# Floor-standing six-axis robot arm, 20 kg

**Who it is for**
- Machine shops that load lathes, mills and presses from pallets. One arm must reach both pallet and machine.

**What it must do**
- Carry 20 kg, with the load's centre up to 75 mm ahead of the tool face and 50 mm off its axis. It may hold this at full reach without time limit.
- Reach 2,020 mm from the first axis to the wrist centre.
- Repeat a position within 0.05 mm.

| Axis | Range | Speed |
|---|---|---|
| 1, turn | ±175° | 141.6°/s |
| 2, shoulder | 150° forward, 68° back | 135°/s |
| 3, elbow | 150° up, 75° down | 141.6°/s |
| 4, forearm roll | ±178° | 300°/s |
| 5, wrist bend | ±125° | 300°/s |
| 6, tool turn | ±720° | 500°/s |

**Safety and power cuts**
- If control fails at full speed and load, axes 1 to 3 must be stopped mechanically within 20° past their range, and be repairable in the cell.
- When power fails, every joint holds. The arm restarts without being set up again.

**Size and mass**
- Height at most 1,720 mm with the upper arm upright and the forearm level, to pass under gantry beams.
- Mass 206 kg, the allowance already given to builders of plinths and transport frames.

**What it must fit**
- Floor: four M16 anchors on a 310 mm square.
- Tool: ISO 9409-1-50-4-M6.
- Our present cabinet with six 200 V servo drives, through one size 16B heavy-duty connector.

**Environment**
- Coolant splash, chips and dust: IP65.

**Volume and cost**
- 400 a year.
- Works cost of the arm without cabinet: 9,000 euros or less.

Processes and suppliers are open.

# The design

## What 20 kg at two metres asks

The load weighs 196 N. With the arm stretched level, load and links ask about 1,090 N m of axis 2 and 445 N m of axis 3 (estimates, load at the tool face). The 75 mm lead adds 196 × 0.075 = 15 N m to each.

At the wrist, the tool face stands 122 mm from axis 5. The lever is √(197² + 50²) = 203 mm, so the load asks 40 N m. The tilting body adds about 1.5 N m.

Axis 1 carries no weight, but much inertia. An estimated 620 J at 2.47 rad/s means 203 kg m².

## Where the length goes

The lower arm is 720 mm long. Axis 4 lies 200 mm above axis 3, and the wrist centre 1,110 mm ahead of it. Axis 2 stands 170 mm ahead of axis 1, so the reach is 170 + 720 + √(1,110² + 200²) = 2,018 mm.

| Choice | Taken | Alternative | Why it loses |
|---|---|---|---|
| Links | 720 mm arm, long forearm | Equal links of 913 mm | Height becomes 560 + 913 + 200 + 83 = 1,756 mm |
| Elbow drive | Motor and reducer at the elbow | Motor at the shoulder with a parallel rod | Axis 3 turns 225°; a parallelogram locks within 180° |
| Shoulder weight | Carried by the drive | Spring balancer | The drive gives 1,351 N m for 1,105, so a balancer only adds cost |
| Wrist drive | Motors 5 and 6 in the wrist | Nested shafts and bevel gears | Saves at most 2.55 kg × 9.81 × 1.11 m = 28 N m at axis 3, which has 140 to spare; the cost aim decides |

## Six drives

| Axis | Motor | Ratio | Motor rpm at full speed | Weight asks, N m | Gives, lasting / peak, N m |
|---|---|---|---|---|---|
| 1 | 3 kW | 117.6 | 2,775 | none | 954 / 2,450 |
| 2 | 4 kW | 125.21 | 2,817 | 1,105 | 1,351 / 2,695 |
| 3 | 2 kW | 121 | 2,856 | 460 | 600 / 1,500 |
| 4 | 400 W | 83.3 | 4,167 | 41 | 76 / 216 |
| 5 | 400 W | 80 | 4,000 | 41 | 44 / 96 |
| 6 | 200 W | 50 | 4,167 | 10 | 24 / 44 |

Axes 1 to 3 have cycloidal reducers, whose main bearings carry the links without a second support. Axes 4 to 6 have strain wave units, which are light and have crossed roller bearings. Axis 4 gets a second bearing in the elbow's nose, because the forearm is long.

Motor 1 stands beside its axis and drives a 96-tooth gear by a 30-tooth pinion. This leaves the middle free for cables. Its 2,450 N m brings 203 kg m² to full speed in 0.2 s.

Belts drive axes 4 and 5. The first keeps axis 4 hollow; the second puts motor 5 about 190 mm behind the wrist centre.

## Stopping a runaway

Axes 1 to 3 meet thin aluminium tubes 2° past their range. Each tube folds at about 25 kN (to be tested) and may lose 60% of its length. These sums take the drives' torque as cut.

- Axis 1: 620 J / 25 kN = 25 mm of 50.
- Axis 2: 680 J / 25 kN = 27 mm of 50. At 116 mm radius the stop gives 2,900 N m.
- Axis 3: 200 J / 25 kN = 8 mm of 30.

If a failed control drives on, axis 2's stop keeps only 2,900 − 2,695 = 205 N m, less than the weight can ask. End switches on axes 1 to 3 must cut that torque; their delay, and tubes long enough to fold through it, have to be worked out.

A fixed block on axis 1 would take away part of the 350° range. There the tube sits between two steel shoes in a T-slot. A pin under the turret drags it to either end. The slot is a drawer in the base's rear wall, freed by two screws.

## Cables through the joints

Six cables make one turn inside the base, then rise through a 52 mm tube in axis 1. About a free metre takes the twist. Motors 1 and 2 branch off at a hand hole. The rest run in a 36 mm conduit along the lower arm. Its clamps stand low, so that 570 mm swing free and bend to no less than 3 diameters.

A plug block in the elbow box feeds motors 3 to 6. Its ten sockets differ in size or key, so no lead fits the wrong one. The wrist leads pass through hollow axis 4. Motor 6's two leads roll as a loop of 38 mm radius beside axis 5.

Two lithium cells keep the encoders' turn counts. Each has its own diode, so either can be changed alone.

## Metal, process and shape

At 400 a year, sand patterns pay where die-casting tools would not, and machining such shapes from solid wastes most of the metal. The castings therefore have draft, cored rooms and mostly 3 mm of stock on machined faces.

| Pieces | Material | Process |
|---|---|---|
| Base, turret, lower arm | Ductile iron | Sand cast, milled |
| Elbow housing and nose, forearm, fork, tilting body, wrist covers | Aluminium A356 | Sand cast, machined |
| Axis 4 shaft | Ductile iron | Sand cast, turned |
| Centre gear, pinion | 16MnCr5 | Turned, hobbed, case-hardened |
| Tool flange | 42CrMo4 | Turned |
| Boxes, lids, guard | Steel DC01 | Laser cut; boxes folded and welded, guard rolled |
| Crush tubes and buffers | Aluminium 6063-T6 | Turned |
| Cable guide | PA12 | Powder printed |
| Battery case and lid | ABS | Moulded |

Iron is about 2.4 times as stiff as aluminium, so it goes where twist moves the tool most. The lower arm is a closed box with 5 mm walls behind its cable channel. Beyond axis 3, weight loads two drives, so the castings there are mostly aluminium.

Motors, reducers, bearings, seals, belts and connectors are bought.

## Building and reaching it again

1. Reducer 1 and its gear go under the turret. The turret goes onto the base, and its carrier is bolted from below.
2. Drive 2 and the lower arm follow.
3. The elbow is built on a bench with drives 3 and 4, then bolted on.
4. Forearm, fork and wrist follow, then cables, boxes and covers.

Belt 4 is changed through a covered window, after the four wrist leads that run through it are unplugged at the plug block and drawn clear. Belt 5 is changed under a wrist cover. An M12 eye screwed into the elbow, good for 340 kg, lifts the whole arm.

## Against the brief

| Target | Verdict |
|---|---|
| 20 kg, held at full reach | Met by the estimates on all axes; axis 5 has only 3 N m spare, so the parts beyond it have to be weighed; if they are too heavy, it needs a larger reducer |
| Reach 2,020 mm | Met to rounding: 2,018 mm |
| Speeds | Met, at the motor speeds above: axes 1 to 3 stay under their rated 3,000 rpm, axis 4 under its top 5,000, axes 5 and 6 under 6,000 |
| Ranges | Met by every joint, but axis 2 reaches its full 150° only on a plinth about 0.2 m high; on a level floor the elbow touches down near 130° |
| Repeatability 0.05 mm | Missed from alternate sides: 0.12 mm by axis 1's gears alone; from one side, to be tested |
| Stop within 20° | Missed if a failed control drives on; worked out as 12°, 15° and 7° with the drives' torque cut, to be tested |
| Stops repairable in the cell | Axis 1: two screws free the tube. Axes 2 and 3: not shown; the arm covers their blocks' screws, so a way to pull and press in buffers in place has to be worked out |
| Hold and restart after a power cut | Brakes and backup cells on all six axes; to be tested |
| Height 1,720 mm | Met on a level floor: 1,563 mm; missed on axis 2's plinth: about 1,763 mm. Buyer to choose: higher beams or less of axis 2 |
| Mass 206 kg | Missed: about 236 kg, to be weighed |
| Anchors, tool face, connector | Met in size: four 18 mm holes on 310 mm; four M6 on a 50 mm circle; 16B. Contact layout, motor currents and encoder signals have to be compared with the buyer's cabinet |
| IP65 | To be tested |
| 9,000 euros | Not costed, which needs quotes before release; served by sand castings, sheet boxes, unground gear flanks, belts, and encoders on the motors only |

The trade-offs, and what must change:

- **Mass.** Aluminium for the lower arm would save weight, but the same section would twist 2.4 times as far. Losing 30 kg means 48 kg of iron made aluminium; can the buyer's plinths and frames bear 236 kg?
- **Gear play.** Both gears of axis 1 have teeth thinned by 0.1 mm. The play moves the tool by 0.2 / 96 / 36.75 × 2,140 = 0.12 mm when a point is approached from alternate sides. Precise points need approach from one side; can the buyer's programs keep to that? If not, this play must be taken up, and the reducers' own play added to the sum.
- **Reducer 1.** The controller's ramps must keep its tilting moment under 2,450 N m in work.
- **Axes 4 to 6** have no mechanical end stops. An overrun of axis 4 or 5 can tear the wrist leads, so what cuts those drives in time has to be worked out.
- **Elbow wall.** Hard starts of axis 1 load it at motor 3's cable hole. A 12 mm wall would bear an estimated 50 MPa there, against a fatigue limit near 60, and a crack would drop the load. The wall is therefore 22 mm thick, which brings about 50 × 12 / 22 × 65.5 / 60.5 = 30 MPa, half the limit. The last factor is there because the middles of the elbow's two side walls stand 60.5 mm apart instead of 65.5. This needs a test.
- **Earthing.** The lower arm is earthed only through its two reducers. Grease can insulate these, so a flexible lead must earth it to the turret. Its path beside the conduit, through all 218° of axis 2, has to be worked out.

Not yet in the model that follows:

- Holding up release: end switches, length of the crush tubes, renewal of the buffers, overrun of axes 4 and 5, earth lead, match with the cabinet, costing, answers on mass, height and approach.

design.py (build123d, millimetres) builds the pieces and their assembly, and ends with product, the parts list, where each made piece names the folder of its shop programs. Its other words: bodies: what moves as one, the first standing still; joins: how the copies of a body hold; joints: a tree, each at 0 in the pose drawn; couples: gears, screws, belts and cables; followers: pushed along until they touch; cables: drawn only; order: each copy with the way it comes from, and how far; show: about six seconds of the product at work; stands: false if it is held, hung or bolted down; mounted: what a wall, door or bench holds; pushed: stays until it is moved on; yearly: how many are made in a year; spec: the ratings, loads, sizes and flows of such a product; drives: what moves each axis; tools: tool points with their payload. Part 1 of 6:

FILE: design.py
"""Six-axis industrial arm: 20 kg at the flange, 2,020 mm reach to the wrist centre."""

import math
from functools import cache
from typing import NamedTuple

from build123d import *


# ---------------------------------------------------------------- the axes
SHOULDER_X, SHOULDER_Z = 170, 560  # axis 2 from axis 1 and from the floor
LOWER_ARM = 720  # axis 2 to axis 3
ELBOW_RISE = 200  # axis 3 to axis 4
FOREARM = 1110  # axis 3 to the wrist centre
FLANGE_X = 122  # wrist centre to the tool face
RANGES = {1: (-175, 175), 2: (-68, 150), 3: (-75, 150), 4: (-178, 178), 5: (-125, 125), 6: (-720, 720)}
SPEEDS = {1: 141.6, 2: 135, 3: 141.6, 4: 300, 5: 300, 6: 500}
PAYLOAD = 20

# ---------------------------------------------------------------- shop practice
STOCK = 3  # on cast faces that are machined
DRAFT = 1.5
FIT = 0.04  # off the diameter of a pilot in its H7 seat
LINK_FIT = 0.14  # the same where one of the two is milled
PRESS = 0.02  # off the diameter of a pressed seat: M7 for a bearing, and a press-fit reamer for a pin
JOURNAL = 0.01  # on the diameter of a k5 journal
LEAD = 0.8  # lead-in chamfer
CUTTER = 20  # the end mill that shapes pads and pockets
PITCH = {3: 0.5, 4: 0.7, 5: 0.8, 6: 1, 8: 1.25, 10: 1.5, 12: 1.75, 20: 2.5}
CLEAR = {3: 3.4, 4: 4.5, 5: 5.5, 6: 6.6, 8: 9, 10: 11, 12: 13.5}
COUNTERBORE = {4: 8, 5: 10, 6: 11, 8: 15, 10: 18, 12: 20}
CAP_HEAD = {3: (5.5, 2.5), 4: (7, 3), 5: (8.5, 4), 6: (10, 5), 8: (13, 6), 10: (16, 8), 12: (18, 10)}  # ISO 4762: head, key
BUTTON_HEAD = {4: (7.6, 2.2, 2.5), 5: (9.5, 2.75, 3), 6: (10.5, 3.3, 4), 8: (14, 4.4, 5)}  # ISO 7380: head, height, key
HEX_HEAD, NUT = {4: (7, 2.8), 12: (18, 7.5)}, {4: (7, 3.2), 8: (13, 6.8)}  # ISO 4017 and 4032: across flats, height
WASHER = {4: (4.3, 9, 0.8), 5: (5.3, 10, 1), 6: (6.4, 12, 1.6), 8: (8.4, 16, 1.6)}  # ISO 7089
SERRATED = {4: (4.3, 8, 0.5), 5: (5.3, 10, 0.6), 8: (8.4, 15, 0.8)}  # DIN 6798 A, pressed flat
BONDED_SEAL, BONDED_LIP = (4.6, 6, 9, 1), 0.15  # M4: bore, its steel ring's bore and outside, thickness; the lip stands proud on each side
DOWEL = {3: 8, 6: 16, 8: 20}  # ISO 8734: the length that goes with each diameter, half of it in each piece
DOWEL_LEAD = {3: 0.5, 6: 1.2, 8: 1.6, 10: 2, 20: 3.5}
ZERO_PIN, ZERO_DEPTH, ZERO_GAUGE = 6, 12, 4  # a pin through both links sets the zero of axes 1 to 3, and a gauge with two pegs that of 4 to 6
GASKET_T, SPACER_D, GASKET_GAP = 2.5, *WASHER[6][1:]  # closed-cell foam, squeezed by 36% down to the washers that lie in its holes
RUBBER_T, RUBBER_GAP = 1, 0.8  # flat gaskets of the covers, squeezed by 20%
GROMMET_GRIP = 0.4  # on a grommet's diameter, and off each of its cable holes and a gasket's spacer holes
CLINCH_SHANK, CLINCH_BODY = 5.4, (7.9, 2)  # self-clinching nut M4
EYE, EYE_THREAD = 12, 24  # takes a lifting eye DIN 580 M12, for 340 kg, whose collar is 30 across and whose shank is 20.5 long
SHEET, THICK_SHEET, BEND_R = 2, 3, 2
SETBACK = BEND_R + SHEET  # from the end of a bend to the outside of its corner


def ring(pcd, count, start=0.0):
    """Spots evenly spaced on a circle."""
    return [polar(pcd / 2, start + 360 * k / count) for k in range(count)]


def polar(r, angle):
    return r * math.cos(math.radians(angle)), r * math.sin(math.radians(angle))


def grid(w, h, x=0.0, y=0.0):
    """The four corners of a rectangle about (x, y)."""
    return [(x + i * w / 2, y + j * h / 2) for i, j in ((1, 1), (-1, 1), (-1, -1), (1, -1))]


def mirrored(spots):
    """The same spots, seen from the other side of their plane."""
    return [(x, -y, *rest) for x, y, *rest in spots]


def groups(pcd, *offsets):
    """Screws in three groups, between the cranks of a cycloidal reducer."""
    return [polar(pcd / 2, middle + a) for middle in (60, 180, 300) for a in offsets]


# ---------------------------------------------------------------- bought drives
class Motor(NamedTuple):
    """An AC servo motor with brake and absolute encoder; z = 0 is its flange, and the shaft points up."""
    name: str
    frame: float
    length: float
    flange: float
    pilot: float
    pilot_h: float
    pcd: float
    screw: int
    shaft: float
    shaft_l: float
    end_thread: int  # in the shaft's end
    key: tuple  # width, height, length
    plugs: tuple  # coupling threads, power and encoder; they differ, so that neither lead fits the other's socket
    sockets: tuple  # power, then encoder: to the side, and behind the flange
    boss: float  # height of the sockets
    torque: float
    peak: float
    grams: float


MOTOR_130 = Motor(
    "AC servo motor, 130 flange, 200 V, 3 kW, 9.55 N m at 3000 rpm, 15 A, 24 V brake, 23 bit encoder, sealed shaft",
    frame=130, length=177, flange=12, pilot=110, pilot_h=6, pcd=145, screw=8, shaft=22, shaft_l=55, end_thread=6,
    key=(6, 6, 32), plugs=(23, 16), sockets=((-26, 124), (26, 158)), boss=22, torque=9.55, peak=28.6, grams=9400)
MOTOR_130L = MOTOR_130._replace(
    name="AC servo motor, 130 flange, 200 V, 4 kW, 12.7 N m at 3000 rpm, 19.6 A, 24 V brake, 23 bit encoder, sealed shaft",
    length=232, sockets=((-26, 179), (26, 213)), torque=12.7, peak=38.2, grams=13200)
MOTOR_100 = Motor(
    "AC servo motor, 100 flange, 200 V, 2 kW, 6.37 N m at 3000 rpm, 11.3 A, 24 V brake, 23 bit encoder",
    frame=100, length=201, flange=10, pilot=95, pilot_h=3, pcd=115, screw=8, shaft=19, shaft_l=55, end_thread=6,
    key=(6, 6, 32), plugs=(23, 16), sockets=((-17, 145), (17, 182)), boss=8, torque=6.37, peak=19.1, grams=6600)
MOTOR_80 = Motor(
    "AC servo motor, 80 flange, 200 V, 400 W, 1.27 N m at 3000 rpm, 5000 rpm at most, 2.6 A, 24 V brake, 23 bit encoder",
    frame=80, length=130, flange=8.5, pilot=70, pilot_h=3, pcd=90, screw=5, shaft=14, shaft_l=40, end_thread=0,
    key=(5, 5, 16), plugs=(12, 10), sockets=((-13, 88), (13, 116)), boss=6, torque=1.27, peak=3.82, grams=2600)
MOTOR_60 = Motor(
    "AC servo motor, 60 flange, 200 V, 400 W, 1.27 N m at 3000 rpm, 6000 rpm at most, 2.1 A, 24 V brake, 23 bit encoder",
    frame=60, length=114, flange=7, pilot=50, pilot_h=3, pcd=70, screw=4, shaft=14, shaft_l=30, end_thread=0,
    key=(5, 5, 16), plugs=(12, 10), sockets=((-8, 64), (8, 80)), boss=3, torque=1.27, peak=4.46, grams=1450)
MOTOR_60S = Motor(
    "AC servo motor, 60 flange, 200 V, 200 W, 0.64 N m at 3000 rpm, 6000 rpm at most, 1.4 A, 24 V brake, 23 bit encoder",
    frame=60, length=97, flange=7, pilot=50, pilot_h=3, pcd=70, screw=4, shaft=11, shaft_l=30, end_thread=4,
    key=(4, 4, 16), plugs=(12, 10), sockets=((0, 50), (0, 66)), boss=0, torque=0.64, peak=2.23, grams=1100)
MOTOR_BAYS = (0.14, 0.52, 0.62, 0.8)  # shares of the length at which front shield, stator, rear shield and brake end
MOTOR_BORE, MOTOR_ROTOR, MOTOR_BRAKE, MOTOR_ENCODER = 0.43, 0.24, 0.38, 0.3  # radii as shares of the frame
SHAFT_SHOULDER, SHAFT_THREAD = 10, {6: 16, 4: 10}  # the step on a motor's shaft, and the depth of the thread in its end
PLUG_THREAD, LONG_PLUG = 3.5, 46  # a plug's coupling thread; the sleeves of motor 6's plugs, which reach to the trunnion's mouth


class Cycloidal(NamedTuple):
    """A two-stage cycloidal reducer; z = 0 is the seat of its case, and the carrier's face looks up."""
    name: str
    ratio: float
    flange: float
    flange_t: float
    body: float
    case_screw: int
    case_spots: list
    case_dowel: int
    case_dowels: list
    carrier: float
    out_screw: int
    out_spots: list
    out_dowel: tuple
    discs: float  # top of the discs
    bore: float
    cranks: float  # radius of the cranks' circle
    sun: float  # radius of the input gear
    face_ring: float  # O-ring in the carrier's face
    grams: float

    @property
    def front(self):
        return self.discs + RV_FRONT

    @property
    def out(self):
        return self.discs + RV_OUT


RV_FRONT, RV_OUT = 20, 26  # from the top of the discs to the case's end and to the carrier's face
RV_SPIGOT, RV_BACK = 17, 19  # behind the seat: the case's other end, and the carrier's back
RV_PLANETS, RV_DISCS_FROM, RV_BEARING, RV_THROW, RV_CRANK, RV_CRANK_BORE = (-31, -21), -2, 12, 1.3, 16, 22
RV_RECESS, RV_DOWEL = 4, 8  # depth at which a link is piloted on the carrier, and the dowel that clocks it
RV_THREAD, CASE_THREAD = 22, 23  # depth of the carrier's threads, and of those under the case
CORD = 2  # of the O-rings
STOP_ANGLE = {1: 180, 2: -135, 3: 56.25}  # middle of each axis's stop block
REDUCER_1 = Cycloidal(
    "cycloidal reducer, hollow, RV-100C size, 36.75 to 1, 980 N m",
    ratio=36.75, flange=250, flange_t=24, body=210, case_screw=10, case_spots=ring(233, 16, 11.25)[1:-1], case_dowel=8, case_dowels=ring(233, 1, 180),
    carrier=182, out_screw=12, out_spots=groups(142, -22, 0, 22), out_dowel=(-52, 0), discs=24, bore=66, cranks=66, sun=41, face_ring=162, grams=19500)
REDUCER_2 = Cycloidal(
    "cycloidal reducer, RV-160N size, 125.21 to 1, 1600 N m",
    ratio=125.21, flange=238, flange_t=26, body=202, case_screw=10, case_spots=ring(220, 16, STOP_ANGLE[2] + 11.25),
    case_dowel=10, case_dowels=ring(220, 8, STOP_ANGLE[2] - 22.5)[:2],
    carrier=178, out_screw=12, out_spots=groups(140, -30, -10, 10, 30), out_dowel=(70, 0), discs=38, bore=36, cranks=48, sun=13, face_ring=100, grams=22100)
REDUCER_3 = Cycloidal(
    "cycloidal reducer, RV-60N size, 121 to 1, 600 N m",
    ratio=121, flange=183, flange_t=26, body=151, case_screw=8, case_spots=ring(168, 16, STOP_ANGLE[3] + 11.25),
    case_dowel=8, case_dowels=ring(168, 8, STOP_ANGLE[3] - 22.5)[:2],
    carrier=128, out_screw=10, out_spots=groups(104, -33, -11, 11, 33), out_dowel=(54, 0), discs=24, bore=30, cranks=38, sun=11, face_ring=76, grams=8900)
HUB_FLANGE, HUB_FACE, HUB_PILOT, HUB_JOURNAL, HUB_SPOTS = 104, 38, 76, 76, ring(90, 8)  # input hub of reducer 1
HUB_COLLAR, HUB_BORE = (-15, -6), 63  # its bearing in the carrier
BEARING_1 = (70, 90, 10)  # 6814, its second bearing, in the turret above the centre gear
INPUT_HUB, INPUT_END = 40, 68  # input gears 2 and 3: seal track, and their tip from the motor's flange


class StrainWave(NamedTuple):
    """A strain wave unit with its own crossed roller bearing; z = 0 is its seat, and the output looks up."""
    name: str
    ratio: float
    teeth: float  # pitch diameter
    flange: float
    flange_z: tuple
    screw: int
    spots: list
    front: tuple  # diameter and end of the body on the output's side
    back: tuple  # the same on the input's side
    output: tuple  # diameter and face
    out_screw: int
    out_spots: list
    out_dowel: tuple
    grams: float


REDUCER_4 = StrainWave(
    "strain wave reducer, size 32 with hollow shaft, 50 to 1, 76 N m",
    ratio=50, teeth=81, flange=147, flange_z=(0, 11), screw=5, spots=ring(132, 12, 15),
    front=(115, 24), back=(115, -32.5), output=(97, 25), out_screw=5, out_spots=ring(72, 12), out_dowel=polar(36, 15), grams=3900)
REDUCER_5 = StrainWave(
    "strain wave reducer, high-torque size 20 with input shaft, 80 to 1, 44 N m",
    ratio=80, teeth=51, flange=93, flange_z=(-9, 0), screw=5, spots=ring(82, 8, 22.5),
    front=(72, 23), back=(64, -10), output=(56, 28), out_screw=6, out_spots=ring(32, 8), out_dowel=(25, 0), grams=1100)
REDUCER_6 = StrainWave(
    "strain wave reducer, high-torque size 17, 50 to 1, 21 N m at 2000 rpm, 34 N m mean at most",
    ratio=50, teeth=43, flange=79, flange_z=(0, 8), screw=4, spots=ring(71, 8, 22.5),
    front=(62, 27), back=(50, -10), output=(50, 30), out_screw=4, out_spots=ring(42, 8, 22.5), out_dowel=(0, -21), grams=680)
WAVE_THREAD, WAVE_DOWEL = 11, 3  # depth of the threads in outputs and in the hollow input; the dowel in each output
WAVE_4_BORE, WAVE_4_SHAFT, WAVE_4_END, WAVE_4_END_Z, WAVE_4_SPOTS = 36, 44, 54, -39.5, ring(45, 6)  # hollow input
WAVE_NECK = 20  # inputs of reducers 5 and 6
WAVE_6_HUB, WAVE_6_END = (6, 33.5), 3  # ends of reducer 6's input from the motor's flange, and the floor under its end screw
WAVE_4_PILOT, WAVE_4_PILOT_H = 52, 3  # recess in the output
RV_EFFICIENCY, WAVE_EFFICIENCY = 0.85, 0.75

# Spur stage of axis 1
MODULE, GEAR_TEETH, PINION_TEETH, BACKLASH = 2, 96, 30, 0.1
GEAR_W, GEAR_GRIP, GEAR_RECESS, PINION_W, PINION_HUB = 15, 10, 170, 23.5, 40
MOTOR_1_ANGLE = 117
MOTOR_1_AT = polar(MODULE * (GEAR_TEETH + PINION_TEETH) / 2, MOTOR_1_ANGLE)
PINION_L = MOTOR_130.shaft_l - SHAFT_SHOULDER + 0.5
PINION_WASHER, PINION_WASHER_T = 28, 3

# HTD 5M belts of axes 4 and 5
BELT_PITCH, BELT_W, BELT_BACK, BELT_LAND = 5, 9, 1.17, 0.57
BELT_TOOTH = [(0.6, 1.93), (1.25, 1.38), (1.49, 0.5), (1.62, 0.12), (1.9, 0)]  # half a tooth: along the belt, and below the land
BELT_4_TEETH, BELT_5_TEETH, PULLEY_TEETH, HOLLOW_PULLEY_TEETH = 64, 100, 24, 40
GROOVE_DEPTH, GROOVE_R, GROOVE_FLARE, GROOVE_TIP_R = 2.16, 1.56, 7, 0.48  # the 5M groove of JB/T 7512.2: its floor, the angle of its flanks, and its tips
PULLEY_HUB, PULLEY_HUB_L, PULLEY_FLANGE, PULLEY_FLANGE_T, PULLEY_FACE = 27, 6, 42, 1.5, 11
PULLEY_FROM = {4: MOTOR_80.shaft_l - 19, 5: MOTOR_60.shaft_l - 19}  # from the motor's flange
BELT_FROM = {axis: start + PULLEY_HUB_L + PULLEY_FLANGE_T + PULLEY_FACE / 2 for axis, start in PULLEY_FROM.items()}
MOTOR_4_ANGLE = -16


# ---------------------------------------------------------------- hard stops
class Stop(NamedTuple):
    """A block about its axis, with a crush buffer in each end."""
    inner: float
    outer: float
    height: float
    radius: float  # of the buffers' tips
    tips: float  # degrees from its middle to each tip
    buffer_z: float
    buffer_l: float


# Each buffer is a tube of 6063-T6 that an overrun folds up at a steady 25 kN, by 0.6 of its length at most; it is then renewed.
# With 20 kg at full reach and full speed, axis 1 brings 620 J and folds 25 mm; with their weight, axis 2 brings 680 J for 27 mm, and axis 3 200 J for 8 mm.
# Axis 2 then stops with 2,900 N m, which tilts reducer 1 with 2,600 N m.
CRUSH_D, CRUSH_L, CRUSH_WALL, CRUSH_STEM, CRUSH_STEM_L = 20, 50, 2, 8, 9
OVERTRAVEL = 2  # degrees from the end of a range to its stop
STOPS = {
    2: Stop(inner=101.5, outer=134, height=36, radius=116, tips=55, buffer_z=25, buffer_l=CRUSH_L),
    3: Stop(inner=76, outer=104.5, height=36, radius=89, tips=49, buffer_z=25, buffer_l=30),
}
STOP_GRIP, STOP_DOWEL_L, STOP_DOWEL_SUNK = 20, 60, 15  # under the blocks' screws; their dowels, which pass the reducer's flange
STOP_RIB_Y, STOP_RIB = -61, (11, 15)  # the ribs on the lower arm that meet them: their top, and their width inside and outside the buffers' circle

# Axis 1: a pin under the turret drags a slider, which is a crush tube between two shoes, against an abutment of the base. Pin, tube and abutment lie in one line.
STOP_R, STOP_PIN, STOP_PIN_L, STOP_PIN_SUNK = 148, 20, 60, 35
STOP_PIN_PRESS = 0.04  # a drive fit in its reamed hole, since the pin hangs downward
SHOE, SHOE_EDGE_R, SHOE_SEAT, SLIDER_Z = (32, 24, 10), 2, 3, 225  # width, height, thickness; the depth of the tube in it; the height of the tube's axis
SLIDER_L = CRUSH_L + 2 * (SHOE[2] - SHOE_SEAT)
SLIDER_R = math.sqrt(STOP_R ** 2 - ((SLIDER_L - SHOE[2]) / 2) ** 2)  # so that both shoes stand on the pin's circle
STOP_TRAVEL = RANGES[1][1] + OVERTRAVEL - STOP_ANGLE[1] + math.degrees(math.asin((SLIDER_L + STOP_PIN) / 2 / STOP_R))
PIN_WAY, PIN_WAY_Z = STOP_PIN + 2, 216.5  # through the abutments and the guide's top
ABUTMENT_R, ABUTMENT_ANGLE, ABUTMENT_HALF = 128, 33, 9.5  # as cast: the degrees from the rear to their middles, and from there to their ends
GUIDE_R, GUIDE_Z, GUIDE_GAP = (127, 170), 210, 5  # a drawer in the base's wall that holds the slider; its underside; from its ends to the abutments
GUIDE_WAY, GUIDE_EAR, GUIDE_EAR_T, GUIDE_SCREW = (33, 24.3), 38, 3.5, 34  # width and height of its T-slot; degrees to the ends of its ears and to their screws

# ---------------------------------------------------------------- base
SOLE_X, SOLE_W, SOLE_T, SOLE_R = (-285, 225), 370, 28, 25
SOLE_RELIEF, SOLE_RIM, SOLE_RIB = 20, 11, 14  # pockets under the sole, and a rib to each anchor
ANCHOR_PITCH, ANCHOR_D, ANCHOR_SPOT = 310, 18, 34  # four M16 anchors
FLOOR_DOWEL, FLOOR_DOWELS = 8, [(SOLE_X[0] + 9, 0), (SOLE_X[1] - 9, 0)]  # holes that locate the robot on its plinth
COLUMN = [(183, SOLE_T), (173, 150), (171, 240)]  # radius at each height
BASE_WALL = 5.5
DECK_Z, DECK_T, PEDESTAL_R, PEDESTAL_T = 188, 8, 100, 20
DECK_RIBS, DECK_RIB_Z, DECK_RING_R = 6, 144, 84  # ribs and ring under the deck
DECK_SPOTS = ring(228, 4, 45)  # hold the casting on the mill, and are plugged after
DRAIN_ANGLES, DRAIN_D = (70, 110), 8  # from the trough round reducer 1
GREASE_DRAIN_ANGLE, GREASE_DRAIN_Z, GREASE_DRAIN_D, GREASE_BEAD = 120, 177, 9, 20  # from under a crank of reducer 1, through a bead under the deck
ZERO_1_R, ZERO_1_ANGLE = 175, 60
HATCH_D, HATCH_COVER_D, HATCH_Z, HATCH_SPOTS = 250, 296, 8, ring(274, 8)  # under the sole
HATCH_RIM_Z, BASE_FLOOR_Z = 22, (9, 15)
TUNNEL_X, TUNNEL_W, TUNNEL_Z = -235, 194, 160
TUNNEL_MOUTH = (120, 90)
PROW_X, PROW_W, PROW_Z = 222, 84, 115  # the block at the front
EARTH_X, EARTH_Z, EARTH_STUD, EARTH_STUD_SUNK = 219.5, 44, 40, 11  # for the site's earth
TURRET_Z = 243  # seat of reducer 1
TUBE_1_D, TUBE_1_BORE, TUBE_1_COLLAR, TUBE_1_COLLAR_T, TUBE_1_L = 60, 52, 72, 5, 141
TUBE_1_LAND, TUBE_1_LAND_Z, TUBE_1_GROOVE = REDUCER_1.bore - 0.2, 15, (8.5, 11.2)  # with an O-ring in the carrier's bore
TUBE_1_ROOT = REDUCER_1.bore - 1.6 * CORD

# Connector box, plug and battery case
BASE_BOX, BASE_BOX_Z = (200, 136, 96), 99  # width, height and depth of the body; its middle
BASE_BOX_SPOTS, BASE_EARTH, BASE_BOX_SEAL = grid(144, 90), (72, 0), (184, 116)
NAME_PLATE, NAME_PLATE_AT = (69, 40, 1), (-276, 132)  # on the box's near side; its lettering is left off
HARNESS_GROMMET_D = 70
HARNESS_WAYS = [(13, 6, 11), (2, 12, 7), (1, -9, 11), (13, -6, 7), (-11, 4, 14), (-12, -10.5, 10)]  # place and diameter of each cable in the bundle
HARNESS_LOOP, HARNESS_BEND = [(0, 0, 44), (0, 120, 44), (105, 120, 44), (135, 0, 50), (70, -120, 60), (-70, -120, 80), (-140, 0, BASE_BOX_Z)], 58
LUG = (5.3, 8.5, 1.7, 4.8, 9, 11)  # ring terminal M5, bent up: hole, palm, its thickness, barrel, the barrel's place and its top
LUG_SLOT = (24, 14)  # through a box and its gasket, so that the terminal lies on the bare casting
BOX_RIM, BOX_GAP, LID_INSET = (22, 12), 0.2, 14  # widths of the rim under a lid; the gap in a corner; a lid's screws from its edges
SOCKET_CUTOUT, SOCKET_SPOTS, SOCKET_FLANGE = (35, 82), grid(32, 103), (43, 113, 4)  # heavy-duty connector, size 16B
SOCKET_BODY, SOCKET_INSERT = (43, 90, 26), 20
SOCKET_GASKET_T, SOCKET_FEET = 2, (6.5, 1.6)  # its flange gasket, squeezed by 20% down to a foot at each screw
HOOD_L, HOOD_END, HOOD_GLAND = 68, 54, (36, 18)
CASE, CASE_X, CASE_WALL, CASE_LID = (85, 90, 35), -255, 2.5, 3  # battery case: length, width, height; its middle
CASE_SPOTS, CASE_CABLE, CASE_CABLE_D = [(-22, -32.5), (-22, 32.5), (-2, -6)], (-3, 16), 10
CASE_SEAL_X, CASE_BOSS = (-41, 14), 5.8
CASE_LID_SPOTS = grid(CASE[0] - 20, CASE[1] - 20)
CELL, CELL_X, CELL_Z = (14.5, 50.5), (-31, -15.5), 11  # ER14505
BOARD, BOARD_X, BOARD_Z, BOARD_SPOTS = (34, 62, 1.6), 19, 11, [(0, -27), (0, 27)]
CELL_SOCKETS, BACKUP_SOCKET = [(-10, -14), (-10, 14)], (10, 0)  # on the board

# ---------------------------------------------------------------- turret, from the seat of reducer 1
AXIS_2_Z = SHOULDER_Z - TURRET_Z
SKIRT_R, SKIRT_T = 188, 10
TURRET_DECK = [(SKIRT_R, SKIRT_T), (131, 12.5), (129, 27), (116, 30), (113, 64), (54, 67), (50, 84), (0, 86)]  # skirt, screw ring and gear dome
GEAR_ROOM_R, GEAR_ROOM_Z, PINION_ROOM, PINION_FLOOR = 106, 58, 72, 20
TURRET_WALL = 6
HOUSING_NEAR, HOUSING_FAR = 46, 29  # faces of turret and elbow, to each side of the middle
SEAT_Y, MOTOR_Y = -22, 66  # seats of reducers 2 and 3 and of their motors
DRUM_2_R = 131
DRUM_RECESS = [(104, 44), (105.5, 14), (108.5, 11), (119.5, 11), (122.5, 14), (124, 44)]  # in its far side, behind the case's threads: radius and y
TURRET_SIDE = [(-166, 8), (180, 8), (284, 270), (120, 224), (-6, 220), (-46, 184), (-166, 182)]
HAUNCH = [(8, 92, 84, 128), (100, 122, 76, 66), (215, 165, 72, 26)]  # height, middle, half length, half width
TURRET_LUG, TURRET_LUG_W, TURRET_LUG_HOLE = [(170, 9), (218, 14), (214, 72), (180, 72)], 36, ((203, 34), 13)
MOTOR_1_Z, MOTOR_1_PAD_Z = 87, 64
DRUM_FLOOR_Y, SEAL_BOSS_Y, DRUM_DATUM = 20, 42, 58  # inside the drums
TURRET_PORT, TURRET_PORT_D = (-138, 132), 28  # blanked port for user lines
TURRET_FITTING = (-137, 60)
TUBE_GROMMET_D, TUBE_GROMMET_Z = 50, (90, 104)  # above the cable tube, where the turret grips the harness
HAND_HOLE_AT, HAND_HOLE_Y, HAND_HOLE, HAND_COVER, HAND_SPOTS = (94, 162), 62, (90, 62, 20), (116, 88, 10), grid(98, 70)  # on the far side
GROMMET_D, TURRET_WAYS = 40, [(-6.5, 6.5, 11), (-6.5, -6.5, 7), (6.5, -6.5, 11), (6.5, 6.5, 7)]  # in the hand hole's cover
ZERO_2_R, ZERO_EAR_R = 141, 10  # above axis 2
TURRET_EYE, TURRET_EYE_AT, TURRET_EYE_BOSS = 20, (-132, -22, 179), 30  # DIN 580 M20, for the line that steadies the load; a flange bolt closes it
TURRET_EYE_SEAT, EYE_PLUG = 44, (43, 3, 30, 18)  # the bolt's flange and its thickness, across flats, and the head's height
SKIRT_HOLES = [polar(165, a) for a in (75, 150, 240, 290)]  # for the transport lock
GREASE_1, GREASE_VENT, GREASE_2, GREASE_3 = (-20, -82, 64), (24, 58, 67), (0, 84), (0, -63)
GUARD_FROM, GUARD_TO = 180, 325  # degrees round axis 1
GUARD_TOP = [(GUARD_FROM, 94), (268, 120), (283, 120), (GUARD_TO, 52)]  # angle and height
GUARD_NOTCH, GUARD_NOTCH_W, GUARD_NOTCH_Z = 258, 36, 78
GUARD_SCREWS, GUARD_SCREW_Z, GUARD_DROP = (200, 236, 272, 308), SKIRT_T / 2, 2

# ---------------------------------------------------------------- lower arm, from axis 2
HUBS = {2: (0, REDUCER_2, 86), 3: (LOWER_ARM, REDUCER_3, 68)}  # height, reducer, and radius of the well for its screws
CARRIER_Y = {axis: SEAT_Y - reducer.out for axis, (_, reducer, _) in HUBS.items()}
ARM_BACK_Y, ARM_PARTING_Y = -90, -102
ARM_FRONT_Y, ARM_SLOPE = -190, 1.5  # the front at axis 2, and the degrees by which it falls toward the elbow
ARM_HUB_R, ARM_HEAD_R, ARM_NECK_R = 120, 91, 70
ARM_REAR_EDGE = [(-96, 60), (-112, 285), (-80, 715)]
ARM_FRONT_EDGE = [(92, 60), (70, 400), (72, 715)]
ARM_DRAFT, ARM_EDGE_R, ARM_WALL = 4, 14, 5
ARM_MIDDLE_X, MOUTH_W = -17, 100
ARM_FLOOR_Y, ARM_BOX_END = -156, 685  # the channel's floor, behind which the arm is a closed box from hub to hub
CORE_HOLE_D, CORE_HOLES = 40, [(ARM_MIDDLE_X, z) for z in (310, 404, 498)]  # in that floor
ARM_HOLD_SPOTS = [(x - 10, z) for x, z in CORE_HOLES[::2]]  # in the back: hold the casting on the mill, and are plugged after
HUB_T, HUB_RELIEF_R = 20, 36  # under the screw heads; grease room
PLATE_W, PLATE_Z, PLATE_CROWN, PLATE_SCREW_PITCH, PLATE_SCREW_Z = 121, (123, 546), 17, 41, (160, 508)
# The clamps stand low on the arm, and hold the conduit clear of its face: 570 of it swing free under the plate, and bend to no less than 3 diameters over all of axis 3.
CLAMP_Z, CLAMP_Y, CLAMP_PITCH, CLAMP = (185, 250), ARM_FLOOR_Y - 3, 72, (86, 20, 62)
CLAMP_FOOT, CLAMP_NECK, CLAMP_FLARE = 13, 58, 3  # under its screws; across its cradle; the chamfer from which the conduit leaves
CARRIER, CARRIER_EDGE_R, CARRIER_Z, CARRIER_PITCH, CARRIER_GRIP = (60, 6), 1.5, (148, 520), 46, 3  # the flat bar that closes the clamps and carries the plate
ARM_PADS, ARM_PAD_H = [(75, 520, 37), (79, 595, 30)], 30  # under the elbow: outer face, height, length
SLING_PADS, SLING_PAD, SLING_Y = [(83, 264), (-114, 339)], 32, -116  # seats of two lifting eyes, closed by bolts: face and height; their length and width
SLING_BOSS = (26, 35)  # inside the box: diameter, and depth from the seat
ARM_GATE, ARM_GATE_AT = (32, 11), ARM_REAR_EDGE[1]  # the melt enters by the rear edge, near the middle
ZERO_3_R, ZERO_BOSS_Y = 110, STOP_RIB_Y - 1  # under axis 3; the bosses for the zero pin on the arm's back
CONDUIT_SQUEEZE = 1  # under its clamps
CONDUIT_D, FITTING_THREAD, FITTING_D, FITTING_BORE = 36, 32, 44, 27
FITTING_NECK, FITTING_HEX, FITTING_BEND, FITTING_END = 11, 8, 25, 16

# ---------------------------------------------------------------- elbow, from axis 3
DRUM_3_R, ELBOW_WALL = 100, 7
ELBOW_REAR_X, ELBOW_PAD_X, ELBOW_FRONT_X = 50, 89, 168
ELBOW_HALF, ELBOW_FAR_Y = 83, 118
ELBOW_FRONT_T, ELBOW_PAD_T = 22, 10
ELBOW_WEB = [(40, 60), (54, 150), (172, 150), (172, 48), (82, -57)]
WEB_FAR_WALL, WEB_HAUNCH = 22, 12  # the web's far wall, which takes the forearm's side loads from the belt room, and the haunch between them
ELBOW_WINDOW, ELBOW_WINDOW_R = (103, 74, 84), 28  # middle, length and height
BELT_WINDOW_AT, BELT_WINDOW, BELT_COVER = (123, 190), (42, 92, 10), (67, 120, 8)  # on the far side
BELT_COVER_SPOTS, PULLEY_WAY = [(x, y) for x in (-27, 27) for y in (-50, 0, 50)], 60
ELBOW_BOX, ELBOW_BOX_AT = (156, 138, 142), (123, 194)  # height, length and depth of the body; its middle
ELBOW_BOX_SPOTS, ELBOW_EARTH = grid(88, 81, ELBOW_RISE - ELBOW_BOX_AT[1], 10.5), (6, -30)  # clear of the rim
ELBOW_BOX_SEAL = (-53, 65, -43, 66)
ELBOW_FITTING = (33, 113)  # in the box's floor: behind its middle, and from its back
JUNCTION, JUNCTION_AT, JUNCTION_PITCH = (110, 104, 18), (10, 81), 80  # plug block in the box, and its place as for the fitting
JUNCTION_SOCKETS = {  # coupling thread, and place as for the fitting
    "power trunk": (27, 6, 113), "signal trunk": (23, 45, 113),
    "power 3": (17, -29, 113), "encoder 3": (10, -22, 47), "power 4": (12, 3, 47), "encoder 4": (10, -9, 77),
    "power 5": (12, 28, 47), "encoder 5": (10, 16, 77), "power 6": (12, 53, 47), "encoder 6": (10, 41, 77),
}
JUNCTION_KEYS = {  # sockets of one size are keyed apart, so that each lead fits its own alone; the keys are left out
    "power 4": "A", "power 5": "B", "power 6": "C", "encoder 3": "A", "encoder 4": "B", "encoder 5": "C", "encoder 6": "D"}
WEB_GROMMET, REAR_GROMMET, WEB_GROMMET_D, REAR_GROMMET_D = (122, 84), (2, 178), 30, 20  # their holes pass the plugs of motors 3 and 4
WEB_WAYS, REAR_WAYS = [(-5, 0, 9), (5, 0, 7)], [(2, -4, 6), (0, 4, 5)]
ELBOW_LUGS, ELBOW_LUG = [(122, 136), (116, 158)], (38, 36)  # on the drum: reach and angle of each; their length and width
# The crane's eye goes into the first lug. With axis 3 at -45 degrees and axis 2 at 0 it stands upright over the centre of gravity, and carries all 236 kg.
BUFFER_BLOCK, BUFFER_Y, BUFFER_Z = (80, 150, 58), -53, 81  # length, width, height; its middle
BUFFER_SCREW_Y, BUFFER_GRIP = (-26, 6), 20
BUFFER_CHAMFER = 8
PLATE_4, PLATE_4_SPOTS = (86, 116, 6), grid(56, 100)
PLATE_5, PLATE_5_SPOTS = (84, 92, 6), grid(60, 78)
PLATE_TRAVEL = 4
HOLLOW_PULLEY_L, HOLLOW_PULLEY_RECESS, HOLLOW_PULLEY_FACE, HOLLOW_PULLEY_HEADS = 17, 4, 12, (53, 4.5)

# ---------------------------------------------------------------- axis 4 and forearm, along the axis
NOSE_FLANGE, NOSE_FLANGE_T, NOSE_FLANGE_R = 160, 30, 24
NOSE_D, NOSE_L = 143, 156
NOSE_SPOTS = [polar(92, corner + a) for corner in (45, 135, 225, 315) for a in (-9, 9)]
NOSE_DOWEL, LINK_DOWEL = polar(92, 45), 6  # the dowel that clocks nose, forearm and fork
NOSE_RECESS, NOSE_ROOM, NOSE_LIP, NOSE_LIP_T = 18, 128, 106, 4
BEARING_4, SEAL_4 = (90, 125, 18), (100, 120, 12)  # 6918
BEARING_4_FITS = (0.02, 0.04)  # m5 on its journal, whose load turns, and N7 in the warm aluminium
BORE_CLIP, BORE_CLIP_PLAY, BORE_CLIP_LAND = (128.2, 2.5, 5.3), 0.2, 7  # snap ring SB 125 behind it: groove, thickness, width
SEAL_1, SEAL_2, SEAL_5, SEAL_6 = (TUBE_1_D, 80, 8), (INPUT_HUB, 62, 7), (75, 90, 8), (WAVE_NECK, 30, 7)
SHAFT_4_BORE, SHAFT_4_FLOOR, SHAFT_4_FLANGE_T, SHAFT_4_GAP = 82, 10, 14, 2
SHAFT_4_L = NOSE_L + SHAFT_4_GAP + SHAFT_4_FLANGE_T - REDUCER_4.output[1]
TUBE_4_D, TUBE_4_BORE, TUBE_4_COLLAR, TUBE_4_L, TUBE_4_BARB = 34, 29, 42, 93, 0.35
FOREARM_D, FOREARM_WAIST, FOREARM_TIP_D = 139, (220, 105), 97
FOREARM_SPOTS, FOREARM_FLANGE_T, FOREARM_GROOVE = ring(124, 8, 22.5), 14, (8, 111)
FLUTE_R, FLUTE_AT = 11, 67
FOREARM_WALL, FOREARM_END_T, FOREARM_BORE = 6, 24, 48
FOREARM_PILOT, PILOT_H, FOREARM_DOWEL, FORK_DOWEL = 92, 4, (62, 0), (0, 36)  # at both ends

# ---------------------------------------------------------------- wrist, from its centre
FORK_R, FORK_REAR_X, FORK_FRONT_X, FORK_HALF, FORK_WALL, FORK_SIDE_T = 62, -330, 72, 72, 5.5, 10
FORK_L = FORK_FRONT_X - FORK_REAR_X
FORK_MIDDLE_X = FORK_FRONT_X - FORK_L / 2
FORK_GAP, FORK_GAP_X, FORK_PARTITION, FORK_WINDOW = 51.5, -112, 8, 88
FORK_BOSS, FORK_SEAT_X, FORK_SPOTS = 104, -302, ring(72, 6)
FORK_PAD_ROOT = 106  # the pad for the forearm screws, where it carries the wall round the pilot
FORK_FAR_WINDOW, FORK_NEAR_WINDOW = (-303, -136, 96), (-231, -154, 65)  # from, to, height
FLEX_LEAD = 5  # both leads of motor 6 are of cable for continuous flexing
FORK_WAYS = [(-4.5, 4.5, 6), (-4.5, -4.5, 5), (4.5, 4.5, FLEX_LEAD), (4.5, -4.5, FLEX_LEAD)]  # leads of motors 5 and 6
FORK_POCKET = (-104, -54, 42, 14)  # in each cheek: from, to, half height, depth
FOREARM_L = FOREARM + FORK_REAR_X - ELBOW_FRONT_X - REDUCER_4.output[1] - SHAFT_4_L
COVER_H, COVER_WALL, COVER_EDGE_R, COVER_DRAFT, COVER_FLOOR = 41, 4, 13, 3, 3
COVER_SCREW_R = FORK_R - 8
COVER_SPOTS = [*grid(FORK_L - 2 * FORK_R, 2 * COVER_SCREW_R), *grid((FORK_L - 2 * FORK_R) / 3, 2 * COVER_SCREW_R),
               *ring(FORK_L - 2 * (FORK_R - COVER_SCREW_R), 2)]
TENSIONER, TENSIONER_X, TENSIONER_PITCH, TENSIONER_Z = (10, 28, 10), -130, 18, 4.5
COVER_SEAL_W, COVER_BOSS = 8, 6.4
# Across axis 5, the leads of motor 6 are clamped in a drum on the trunnion and wind on its rim; what it pays out rolls as a loop in a guide under the far cover.
LOOP_R, LOOP_X, FIXED_BEND = 38, -175, 16  # 7.6 diameters where the leads flex; the loop's centre at mid range; their bends where they lie still
LANE_Y, LANE_R, LANE_END_X, LANE_WALL = (88, 99), 42.5, -218, 2  # in which they lie, one on the other
LANE_HATCH, LANE_WINDOW, LANE_FOOT = (-145, -10, -37, 50), (-131, -90, -16, 16), 12  # in the guide's roof and floor; its two feet
LEAD_DRUM, LEAD_DRUM_BORE, LEAD_DRUM_SPIGOT, LEAD_LID_T, LEAD_SQUEEZE = 82, 44, 5, 3, 0.5  # across flange and lid; the lid's grip on the leads
P_CLIP_X, P_CLIP = -124, (2 * FLEX_LEAD, 12, 0.8, 1.5, 13)  # grips the loop's fixed end: bundle, width, band, liner, and from bundle to screw
TILT_R, TILT_HALF, TILT_NOSE_D, TILT_FACE_X, TILT_PILOT = 60, 47, 90, 58, 85
TILT_ROOM, TILT_ROOM_R, TILT_ROOM_X, TILT_WALL, TILT_HOLE, TILT_DATUM = 65, 14, -42, 7, 44, 12
TILT_MOUTH, TILT_MOUTH_R, TILT_MOUTH_DEPTH = 61.4, 6, 9  # milled for the flange of motor 6
ADAPTER_T, ADAPTER_RIM, ADAPTER_SPOTS, ADAPTER_GRIP, ADAPTER_DOWEL = 22, 3, ring(76, 4), 16, (37, 12)
ADAPTER_WEB, ADAPTER_NECK = (3.5, 11.5), 24  # between motor and reducer, with the seal in it
BEARING_5, BEARING_5_Y, SEAL_5_Y = (70, 90, 10), 62, 53.5  # 6814; reducer 5 locates the wrist, so its outer ring has no shoulder to bind on
TRUNNION_D, TRUNNION_L, TRUNNION_CUP, TRUNNION_FLOOR, TRUNNION_BORE, TRUNNION_SPOTS = SEAL_5[0], 31, 62, 6, 38, ring(53, 6)
CHEEK_BORE = 82
CIRCLIP = (67, 2.5)  # DIN 471 70 x 2.5: groove, thickness
TOOL_D, TOOL_PILOT, TOOL_PILOT_H, TOOL_PCD, TOOL_DOWEL = 63, 31.5, 5, 50, 6  # ISO 9409-1-50-4-M6
TOOL_T = FLANGE_X - TILT_FACE_X - ADAPTER_T - REDUCER_6.output[1]
TOOL_RIM, ZERO_6_ANGLE = 2.5, 67.5


# ================================================================ ways of building
ON = (Align.CENTER, Align.CENTER, Align.MIN)
UNDER = (Align.CENTER, Align.CENTER, Align.MAX)


def up(x=0.0, y=0.0, z=0.0):
    return Plane((x, y, z), (1, 0, 0), (0, 0, 1))


def down(x=0.0, y=0.0, z=0.0):
    return Plane((x, y, z), (1, 0, 0), (0, 0, -1))


def near(x=0.0, y=0.0, z=0.0):
    return Plane((x, y, z), (1, 0, 0), (0, -1, 0))


def far(x=0.0, y=0.0, z=0.0):
    return Plane((x, y, z), (1, 0, 0), (0, 1, 0))


def front(x=0.0, y=0.0, z=0.0):
    return Plane((x, y, z), (0, 1, 0), (1, 0, 0))


def back(x=0.0, y=0.0, z=0.0):
    return Plane((x, y, z), (0, 1, 0), (-1, 0, 0))


def slope(degrees):
    return math.tan(math.radians(degrees))


def turned(*profile):
    """A solid of revolution about z from its corners (radius, z)."""
    with BuildPart() as solid:
        with BuildSketch(Plane.XZ):
            Polygon(*profile, align=None)
        revolve(axis=Axis.Z)
    return solid.part


def sleeve(bore, outside, start, end):
    return turned((bore / 2, start), (outside / 2, start), (outside / 2, end), (bore / 2, end))


def drafted(outline, plane, height, draft=DRAFT, edge=0.0):
    """The outline raised from a plane with draft, its top edge rounded."""
    with BuildPart() as solid:
        extrude(outline, height, taper=draft)
        if edge:
            fillet(solid.faces().sort_by(Axis.Z)[-1].edges(), edge)
    return solid.part.moved(plane.location)


def slab(outline, to_near, to_far, draft=DRAFT, edges=(0, 0)):
    """A side view (x, z) raised to both sides of the parting at y = 0."""
    with BuildPart() as solid:
        add(drafted(outline, near(), to_near, draft, edges[0]))
        add(drafted(outline, near(), to_far, draft, edges[1]).mirror(Plane.XZ))
    return solid.part


def rounded(x0, x1, y0, y1, radius):
    with BuildSketch() as outline:
        with Locations(((x0 + x1) / 2, (y0 + y1) / 2)):
            RectangleRounded(x1 - x0, y1 - y0, radius)
    return outline.sketch


def centred(width, height, radius):
    return rounded(-width / 2, width / 2, -height / 2, height / 2, radius)


def disc(radius, x=0.0, y=0.0):
    with BuildSketch() as outline:
        with Locations((x, y)):
            Circle(radius)
    return outline.sketch


def corners(points, radius=0.0):
    with BuildSketch() as outline:
        Polygon(*points, align=None)
        if radius:
            fillet(outline.vertices(), radius)
    return outline.sketch


def sector(inner, outer, start, end, radius):
    """A piece of a ring between two angles, with rounded corners."""
    arcs = [[polar(r, a) for a in (start, (start + end) / 2, end)] for r in (inner, outer)]
    with BuildSketch() as outline:
        with BuildLine():
            ThreePointArc(*arcs[1])
            Line(arcs[1][-1], arcs[0][-1])
            ThreePointArc(*arcs[0][::-1])
            Line(arcs[0][0], arcs[1][0])
        make_face()
        fillet(outline.vertices(), radius)
    return outline.sketch


def radial(angle, radius, z):
    return Plane((*polar(radius, angle), z), (0, 0, 1), (*polar(1, angle), 0))


class Cut(NamedTuple):
    """A machined feature at each spot of a plane whose z points out of the metal; "over" is the stock above that plane."""
    kind: str
    plane: Plane
    spots: list
    size: float
    depth: float = 0
    over: float = 0
    other: float = 0  # a pad's second side, a seat's cored diameter, a spigot's surround, a thread's pitch
    lead: float = 0
    tool: float = CUTTER
    jig: bool = False


MIDDLE = [(0, 0)]


def pad(plane, length, width, over=2 * STOCK, tool=CUTTER):
    return Cut("pad", plane, MIDDLE, length, 0, over, width, tool=tool)


def track(plane, radius, width, half_angle, over, tool):
    """A groove along an arc, to each side of the plane's x."""
    return Cut("track", plane, MIDDLE, radius, half_angle, over, width, tool=tool)


def seat(plane, d, depth, cored=0, over=0, lead=LEAD, spots=MIDDLE):
    return Cut("seat", plane, spots, d, depth, over, cored, lead)


def spigot(plane, d, height, surround):
    return Cut("spigot", plane, MIDDLE, d, height, 0, surround, 0.5)


def spotface(plane, spots, d, over):
    return Cut("spotface", plane, spots, d, 0, over)


def drilled(plane, spots, d, depth, over=0):
    return Cut("drilled", plane, spots, d, depth, over)


def reamed(plane, spots, d, depth, lead=0.4):
    return Cut("reamed", plane, spots, d, depth, lead=lead)


def in_jig(cut):
    """The same hole, made through a bush: the drill's point is sharper, and the reamer goes as deep as the drill."""
    return cut._replace(jig=True)


def dowel_seat(plane, spot, d):
    """The dowel is pressed in to half its length."""
    return reamed(plane, [spot], d - PRESS, DOWEL[d] / 2, 0.4 * (d > WAVE_DOWEL))


def dowel_hole(plane, spot, d):
    """H7, for the dowel's other half."""
    return reamed(plane, [spot], d, DOWEL[d] / 2 + 1, 0.4 * (d > WAVE_DOWEL))


def gauge_hole(plane):
    return in_jig(reamed(plane, MIDDLE, ZERO_GAUGE, ZERO_GAUGE + 1, 0))


def tapped(plane, spots, d, depth, pitch=None):
    return Cut("tapped", plane, spots, d, depth, other=pitch or PITCH[d])


def pilot_drill(cut):
    """Diameter and full depth of the hole that is drilled first."""
    if cut.kind == "tapped":
        return round((cut.size - cut.other) * 10 + 0.01) / 10, cut.depth + 2.5 * cut.other
    return (round(cut.size - 0.2, 1), cut.depth + (0 if cut.jig else 1.5)) if cut.kind == "reamed" else (cut.size, cut.depth)


def cutter(cut):
    """What the tools take away for one spot."""
    r, top = cut.size / 2, cut.over + 0.01
    if cut.kind == "pad":
        with BuildPart() as room:
            with BuildSketch():
                RectangleRounded(cut.size, cut.other, cut.tool / 2 - 0.001)
            extrude(amount=cut.over)
        return room.part
    if cut.kind == "track":
        with BuildPart() as room:
            extrude(sector(cut.size - cut.other / 2, cut.size + cut.other / 2, -cut.depth, cut.depth, cut.tool / 2), cut.over, dir=(0, 0, 1))
        return room.part
    if cut.kind == "spigot":
        return turned((r - cut.lead, 0), (r, -cut.lead), (r, -cut.depth), (cut.other / 2, -cut.depth), (cut.other / 2, 0))
    mouth = [(r, -cut.lead), (r + cut.lead, 0), (r + cut.lead, top)] if cut.lead else [(r, top)]
    if cut.kind in ("seat", "spotface"):
        return turned((0, -cut.depth), (r, -cut.depth), *mouth, (0, top))
    d, deep = pilot_drill(cut)
    step = [(d / 2, -cut.depth)] * (deep > cut.depth) + [(r, -cut.depth)] if d < cut.size else []
    return turned((0, -deep - d / 2 * slope(31 if cut.jig else 20)), (d / 2, -deep), *step, *mouth, (0, top))


def machine(*setups):
    """Takes the features of each set-up out of the part that is being built."""
    for setup in setups:
        tools = [(cutter(cut), cut) for cut in setup.values()]
        add([tool.moved(cut.plane.location * Pos(*spot)) for tool, cut in tools for spot in cut.spots], mode=Mode.SUBTRACT)


def holes(spots, d, plane=Plane.XY, depth=None):
    """Plain holes in the part that is being built: right through, or blind below the plane."""
    with Locations(*[plane.location * Pos(*spot) for spot in spots]):
        Cylinder(d / 2, depth or 1000, align=UNDER if depth else Align.CENTER, mode=Mode.SUBTRACT)


# ================================================================ frames of the links and drives
TURRET = Pos(0, 0, TURRET_Z)
ARM = Pos(SHOULDER_X, 0, SHOULDER_Z)
ELBOW = ARM * Pos(0, 0, LOWER_ARM)
WRIST = ELBOW * Pos(FOREARM, 0, ELBOW_RISE)
CARRIER_1_Z = TURRET_Z - REDUCER_1.out


def belt_span(belt, teeth_1, teeth_2):
    """Distance between the pulleys of a belt with so many teeth, and the slant of its runs."""
    r1, r2 = (n * BELT_PITCH / (2 * math.pi) for n in (teeth_1, teeth_2))
    span = belt * BELT_PITCH / 2
    for _ in range(30):
        slant = math.asin((r1 - r2) / span)
        span = (belt * BELT_PITCH - r1 * (math.pi + 2 * slant) - r2 * (math.pi - 2 * slant)) / (2 * math.cos(slant))
    return span, slant


def belt_spins(belt, teeth_1, teeth_2):
    """The turn of each pulley at which its grooves take the belt's teeth."""
    span, slant = belt_span(belt, teeth_1, teeth_2)
    top = 90 - math.degrees(slant)
    return top + 180 / teeth_1, top - 360 / teeth_2 * ((0.5 - span * math.cos(slant) / BELT_PITCH) % 1)


BELT_4, BELT_5 = (BELT_4_TEETH, HOLLOW_PULLEY_TEETH, PULLEY_TEETH), (BELT_5_TEETH, PULLEY_TEETH, PULLEY_TEETH)

MOTOR_4_Y, MOTOR_4_Z = polar(belt_span(*BELT_4)[0], MOTOR_4_ANGLE)
MOTOR_5_X = -belt_span(*BELT_5)[0]


def motor_spots(motor):
    return ring(motor.pcd, 4, 45)


# ================================================================ base
def abutment(outer, top):
    """Stands on the deck against the wall, and takes the blow of the stop."""
    with BuildPart() as block:
        for z in (DECK_Z - 2, top):
            grow = (top - z) * slope(1.2)
            half = ABUTMENT_HALF + math.degrees(grow / ABUTMENT_R)
            with BuildSketch(up(z=z)):
                add(sector(ABUTMENT_R - grow, outer + grow, -half, half, 3 + grow))
        loft(ruled=True)
    return block.part


@cache
def base_skin():
    """The base as its pattern forms it, with stock on sole, rim, pedestal and tunnel."""
    rim_z, inside = COLUMN[-1][1] + STOCK, COLUMN[-1][0] - BASE_WALL
    with BuildPart() as skin:
        add(drafted(rounded(*SOLE_X, -SOLE_W / 2, SOLE_W / 2, SOLE_R), up(z=-STOCK), SOLE_T + STOCK, 1.2, 5))
        with BuildSketch(Plane.XZ) as column:
            Polygon((0, 10), (COLUMN[0][0] - 2, 10), (COLUMN[0][0] - 2, SOLE_T - 1), COLUMN[1], (COLUMN[2][0], rim_z), (inside, rim_z), (inside - 1.2, DECK_Z),
                    (PEDESTAL_R + 3, DECK_Z), (PEDESTAL_R, CARRIER_1_Z + RV_RECESS + STOCK), (0, CARRIER_1_Z + RV_RECESS + STOCK), align=None)
            fillet(column.vertices().filter_by(lambda v: abs(v.Y - COLUMN[1][1]) < 0.1), 300)
            fillet(column.vertices().filter_by(lambda v: abs(v.Y - DECK_Z) < 0.1), 4)
        revolve(axis=Axis.Z)
        add(drafted(rounded(TUNNEL_X - 2 * STOCK, -100, -TUNNEL_W / 2 - 3, TUNNEL_W / 2 + 3, 4), up(z=SOLE_T - 8), TUNNEL_Z - SOLE_T + 8, 1.2, 1))
        add(drafted(rounded(140, PROW_X, -PROW_W / 2, PROW_W / 2, 14), up(z=SOLE_T - 8), PROW_Z - SOLE_T + 8, DRAFT, 8))
        with Locations(*[Rot(Z=STOP_ANGLE[1] + side * ABUTMENT_ANGLE) for side in (-1, 1)]):
            add(abutment(inside + 3, rim_z))
        with Locations(Rot(Z=ZERO_1_ANGLE)):  # rib for the zero hole
            add(drafted(disc(12, ZERO_1_R - 1), up(z=SOLE_T - 2), rim_z + 2 - SOLE_T, 1.05))
    return skin.part


@cache
def base_core():
    """The room in column, tunnel and prow, and the pockets under the sole."""
    roof, seat_z = DECK_Z - DECK_T, CARRIER_1_Z - PEDESTAL_T - 2
    foot, waist = COLUMN[0][0] - 2 - BASE_WALL, COLUMN[1][0] - BASE_WALL
    with BuildPart() as core:
        with BuildSketch(Plane.XZ) as room:
            Polygon((0, -STOCK), (foot, -STOCK), (foot, SOLE_T), (waist, COLUMN[1][1]), (waist - 1, roof), (PEDESTAL_R - 4, roof),
                    (PEDESTAL_R - 14, seat_z), (0, seat_z), align=None)
            fillet(room.vertices().filter_by(lambda v: abs(v.Y - roof) < 0.1), 6)
        revolve(axis=Axis.Z)
        with Locations((0, 0, seat_z - 1)):
            Cylinder(TUBE_1_BORE / 2 - STOCK, CARRIER_1_Z + RV_RECESS + STOCK + 1 - seat_z, align=ON)
        add(drafted(rounded(TUNNEL_X + 14, -100, -TUNNEL_W / 2 + BASE_WALL, TUNNEL_W / 2 - BASE_WALL, 6), up(z=-STOCK), TUNNEL_Z - BASE_WALL + STOCK, 0.5, 4))
        extrude(back(TUNNEL_X + 20, 0, BASE_BOX_Z) * rounded(-TUNNEL_MOUTH[0] / 2, TUNNEL_MOUTH[0] / 2, -TUNNEL_MOUTH[1] / 2, TUNNEL_MOUTH[1] / 2, 14), 32)
        add(drafted(rounded(140, PROW_X - 14, -PROW_W / 2 + BASE_WALL, PROW_W / 2 - BASE_WALL, 8), up(z=-STOCK), PROW_Z - BASE_WALL + STOCK, 0.8, 4))
        with Locations(EARTH_SEAT):  # boss that keeps the earth stud's thread blind
            Cylinder(9, EARTH_STUD_SUNK + 13, align=UNDER, mode=Mode.SUBTRACT)
        add(sleeve(HATCH_D, 2 * SOLE_W, *BASE_FLOOR_Z), mode=Mode.SUBTRACT)  # floor, and the rim of its hatch
        add(sleeve(HATCH_D, HATCH_COVER_D + 2, HATCH_Z - STOCK, HATCH_RIM_Z), mode=Mode.SUBTRACT)
        add(sleeve(2 * DECK_RING_R, 2 * (DECK_RING_R + BASE_WALL), DECK_RIB_Z, roof), mode=Mode.SUBTRACT)
        with Locations((0, 0, DECK_RIB_Z)):
            with PolarLocations(DECK_RING_R + 1, DECK_RIBS, 180 / DECK_RIBS):
                Box(foot - DECK_RING_R, BASE_WALL, DECK_Z - DECK_RIB_Z, align=(Align.MIN, Align.CENTER, Align.MIN), mode=Mode.SUBTRACT)
        with Locations(Rot(Z=GREASE_DRAIN_ANGLE) * Pos(REDUCER_1.cranks - 11, 0, GREASE_DRAIN_Z - GREASE_BEAD / 2)):
            Box(foot, GREASE_BEAD, GREASE_BEAD, align=(Align.MIN, Align.CENTER, Align.MIN), mode=Mode.SUBTRACT)
        with BuildSketch(up(z=-STOCK)):
            add(rounded(SOLE_X[0] + SOLE_RIM, SOLE_X[1] - SOLE_RIM, SOLE_RIM - SOLE_W / 2, SOLE_W / 2 - SOLE_RIM, 12))
            Circle(foot + 9, mode=Mode.SUBTRACT)
            add(rounded(TUNNEL_X - 6, 0, -TUNNEL_W / 2 - 3, TUNNEL_W / 2 + 3, 6), mode=Mode.SUBTRACT)
            add(rounded(0, SOLE_X[1], -PROW_W / 2 - 3, PROW_W / 2 + 3, 6), mode=Mode.SUBTRACT)
            with Locations(*grid(ANCHOR_PITCH, ANCHOR_PITCH)):
                Circle(ANCHOR_SPOT / 2 + 4, mode=Mode.SUBTRACT)
            with PolarLocations(0, 4, 45):
                Rectangle(math.hypot(ANCHOR_PITCH, ANCHOR_PITCH) / 2, SOLE_RIB, align=(Align.MIN, Align.CENTER), mode=Mode.SUBTRACT)
            with Locations(FLOOR_DOWELS[0]):
                Circle(FLOOR_DOWEL + 2, mode=Mode.SUBTRACT)
        extrude(amount=SOLE_RELIEF + STOCK)
    return core.part


EARTH_SEAT = front(EARTH_X, 0, EARTH_Z)
BASE_BOX_SEAT = back(TUNNEL_X, 0, BASE_BOX_Z)
GREASE_DRAIN = radial(GREASE_DRAIN_ANGLE, COLUMN[1][0], GREASE_DRAIN_Z)
GUIDE_SEAT, GUIDE_H = up(z=GUIDE_Z).rotated((0, 0, STOP_ANGLE[1])), COLUMN[-1][1] - GUIDE_Z


def abutment_face(side):
    """Square to the slider at the end of its travel."""
    plane = GUIDE_SEAT.rotated((0, 0, side * STOP_TRAVEL))
    return pad(plane.shift_origin(plane.from_local_coords((SLIDER_R, side * (SLIDER_L - CUTTER) / 2))), SHOE[0] + 2 * CUTTER, CUTTER, GUIDE_H + 1)


BASE_JIG = {
    "holes in the deck": tapped(up(z=DECK_Z), DECK_SPOTS, 10, DECK_T + 2, 1),
    **{f"drain {k + 1}": drilled(radial(a, COLUMN[1][0], DECK_Z + DRAIN_D / 2 - 0.5), MIDDLE, DRAIN_D, 17) for k, a in enumerate(DRAIN_ANGLES)},
    "grease drain": in_jig(drilled(GREASE_DRAIN, MIDDLE, GREASE_DRAIN_D, COLUMN[1][0] - REDUCER_1.cranks - 2)),
    "drain plug": tapped(GREASE_DRAIN, MIDDLE, 10, 11, 1),
}
BASE_UNDER = {
    "sole": pad(down(sum(SOLE_X) / 2), SOLE_X[1] - SOLE_X[0] + CUTTER, SOLE_W + CUTTER, STOCK),
    "seat of the hatch cover": seat(down(z=HATCH_Z), HATCH_COVER_D + 6, 0, HATCH_D, STOCK + 1, 0),
    "cover screws": tapped(down(z=HATCH_Z), HATCH_SPOTS, 5, 8),
    "anchor holes": drilled(down(), grid(ANCHOR_PITCH, ANCHOR_PITCH), ANCHOR_D, SOLE_T + 1),
    "locating holes": reamed(down(), FLOOR_DOWELS, FLOOR_DOWEL, 12),
    "seats of the carrier screws": spotface(down(z=CARRIER_1_Z - PEDESTAL_T), REDUCER_1.out_spots, COUNTERBORE[12], 3),
}
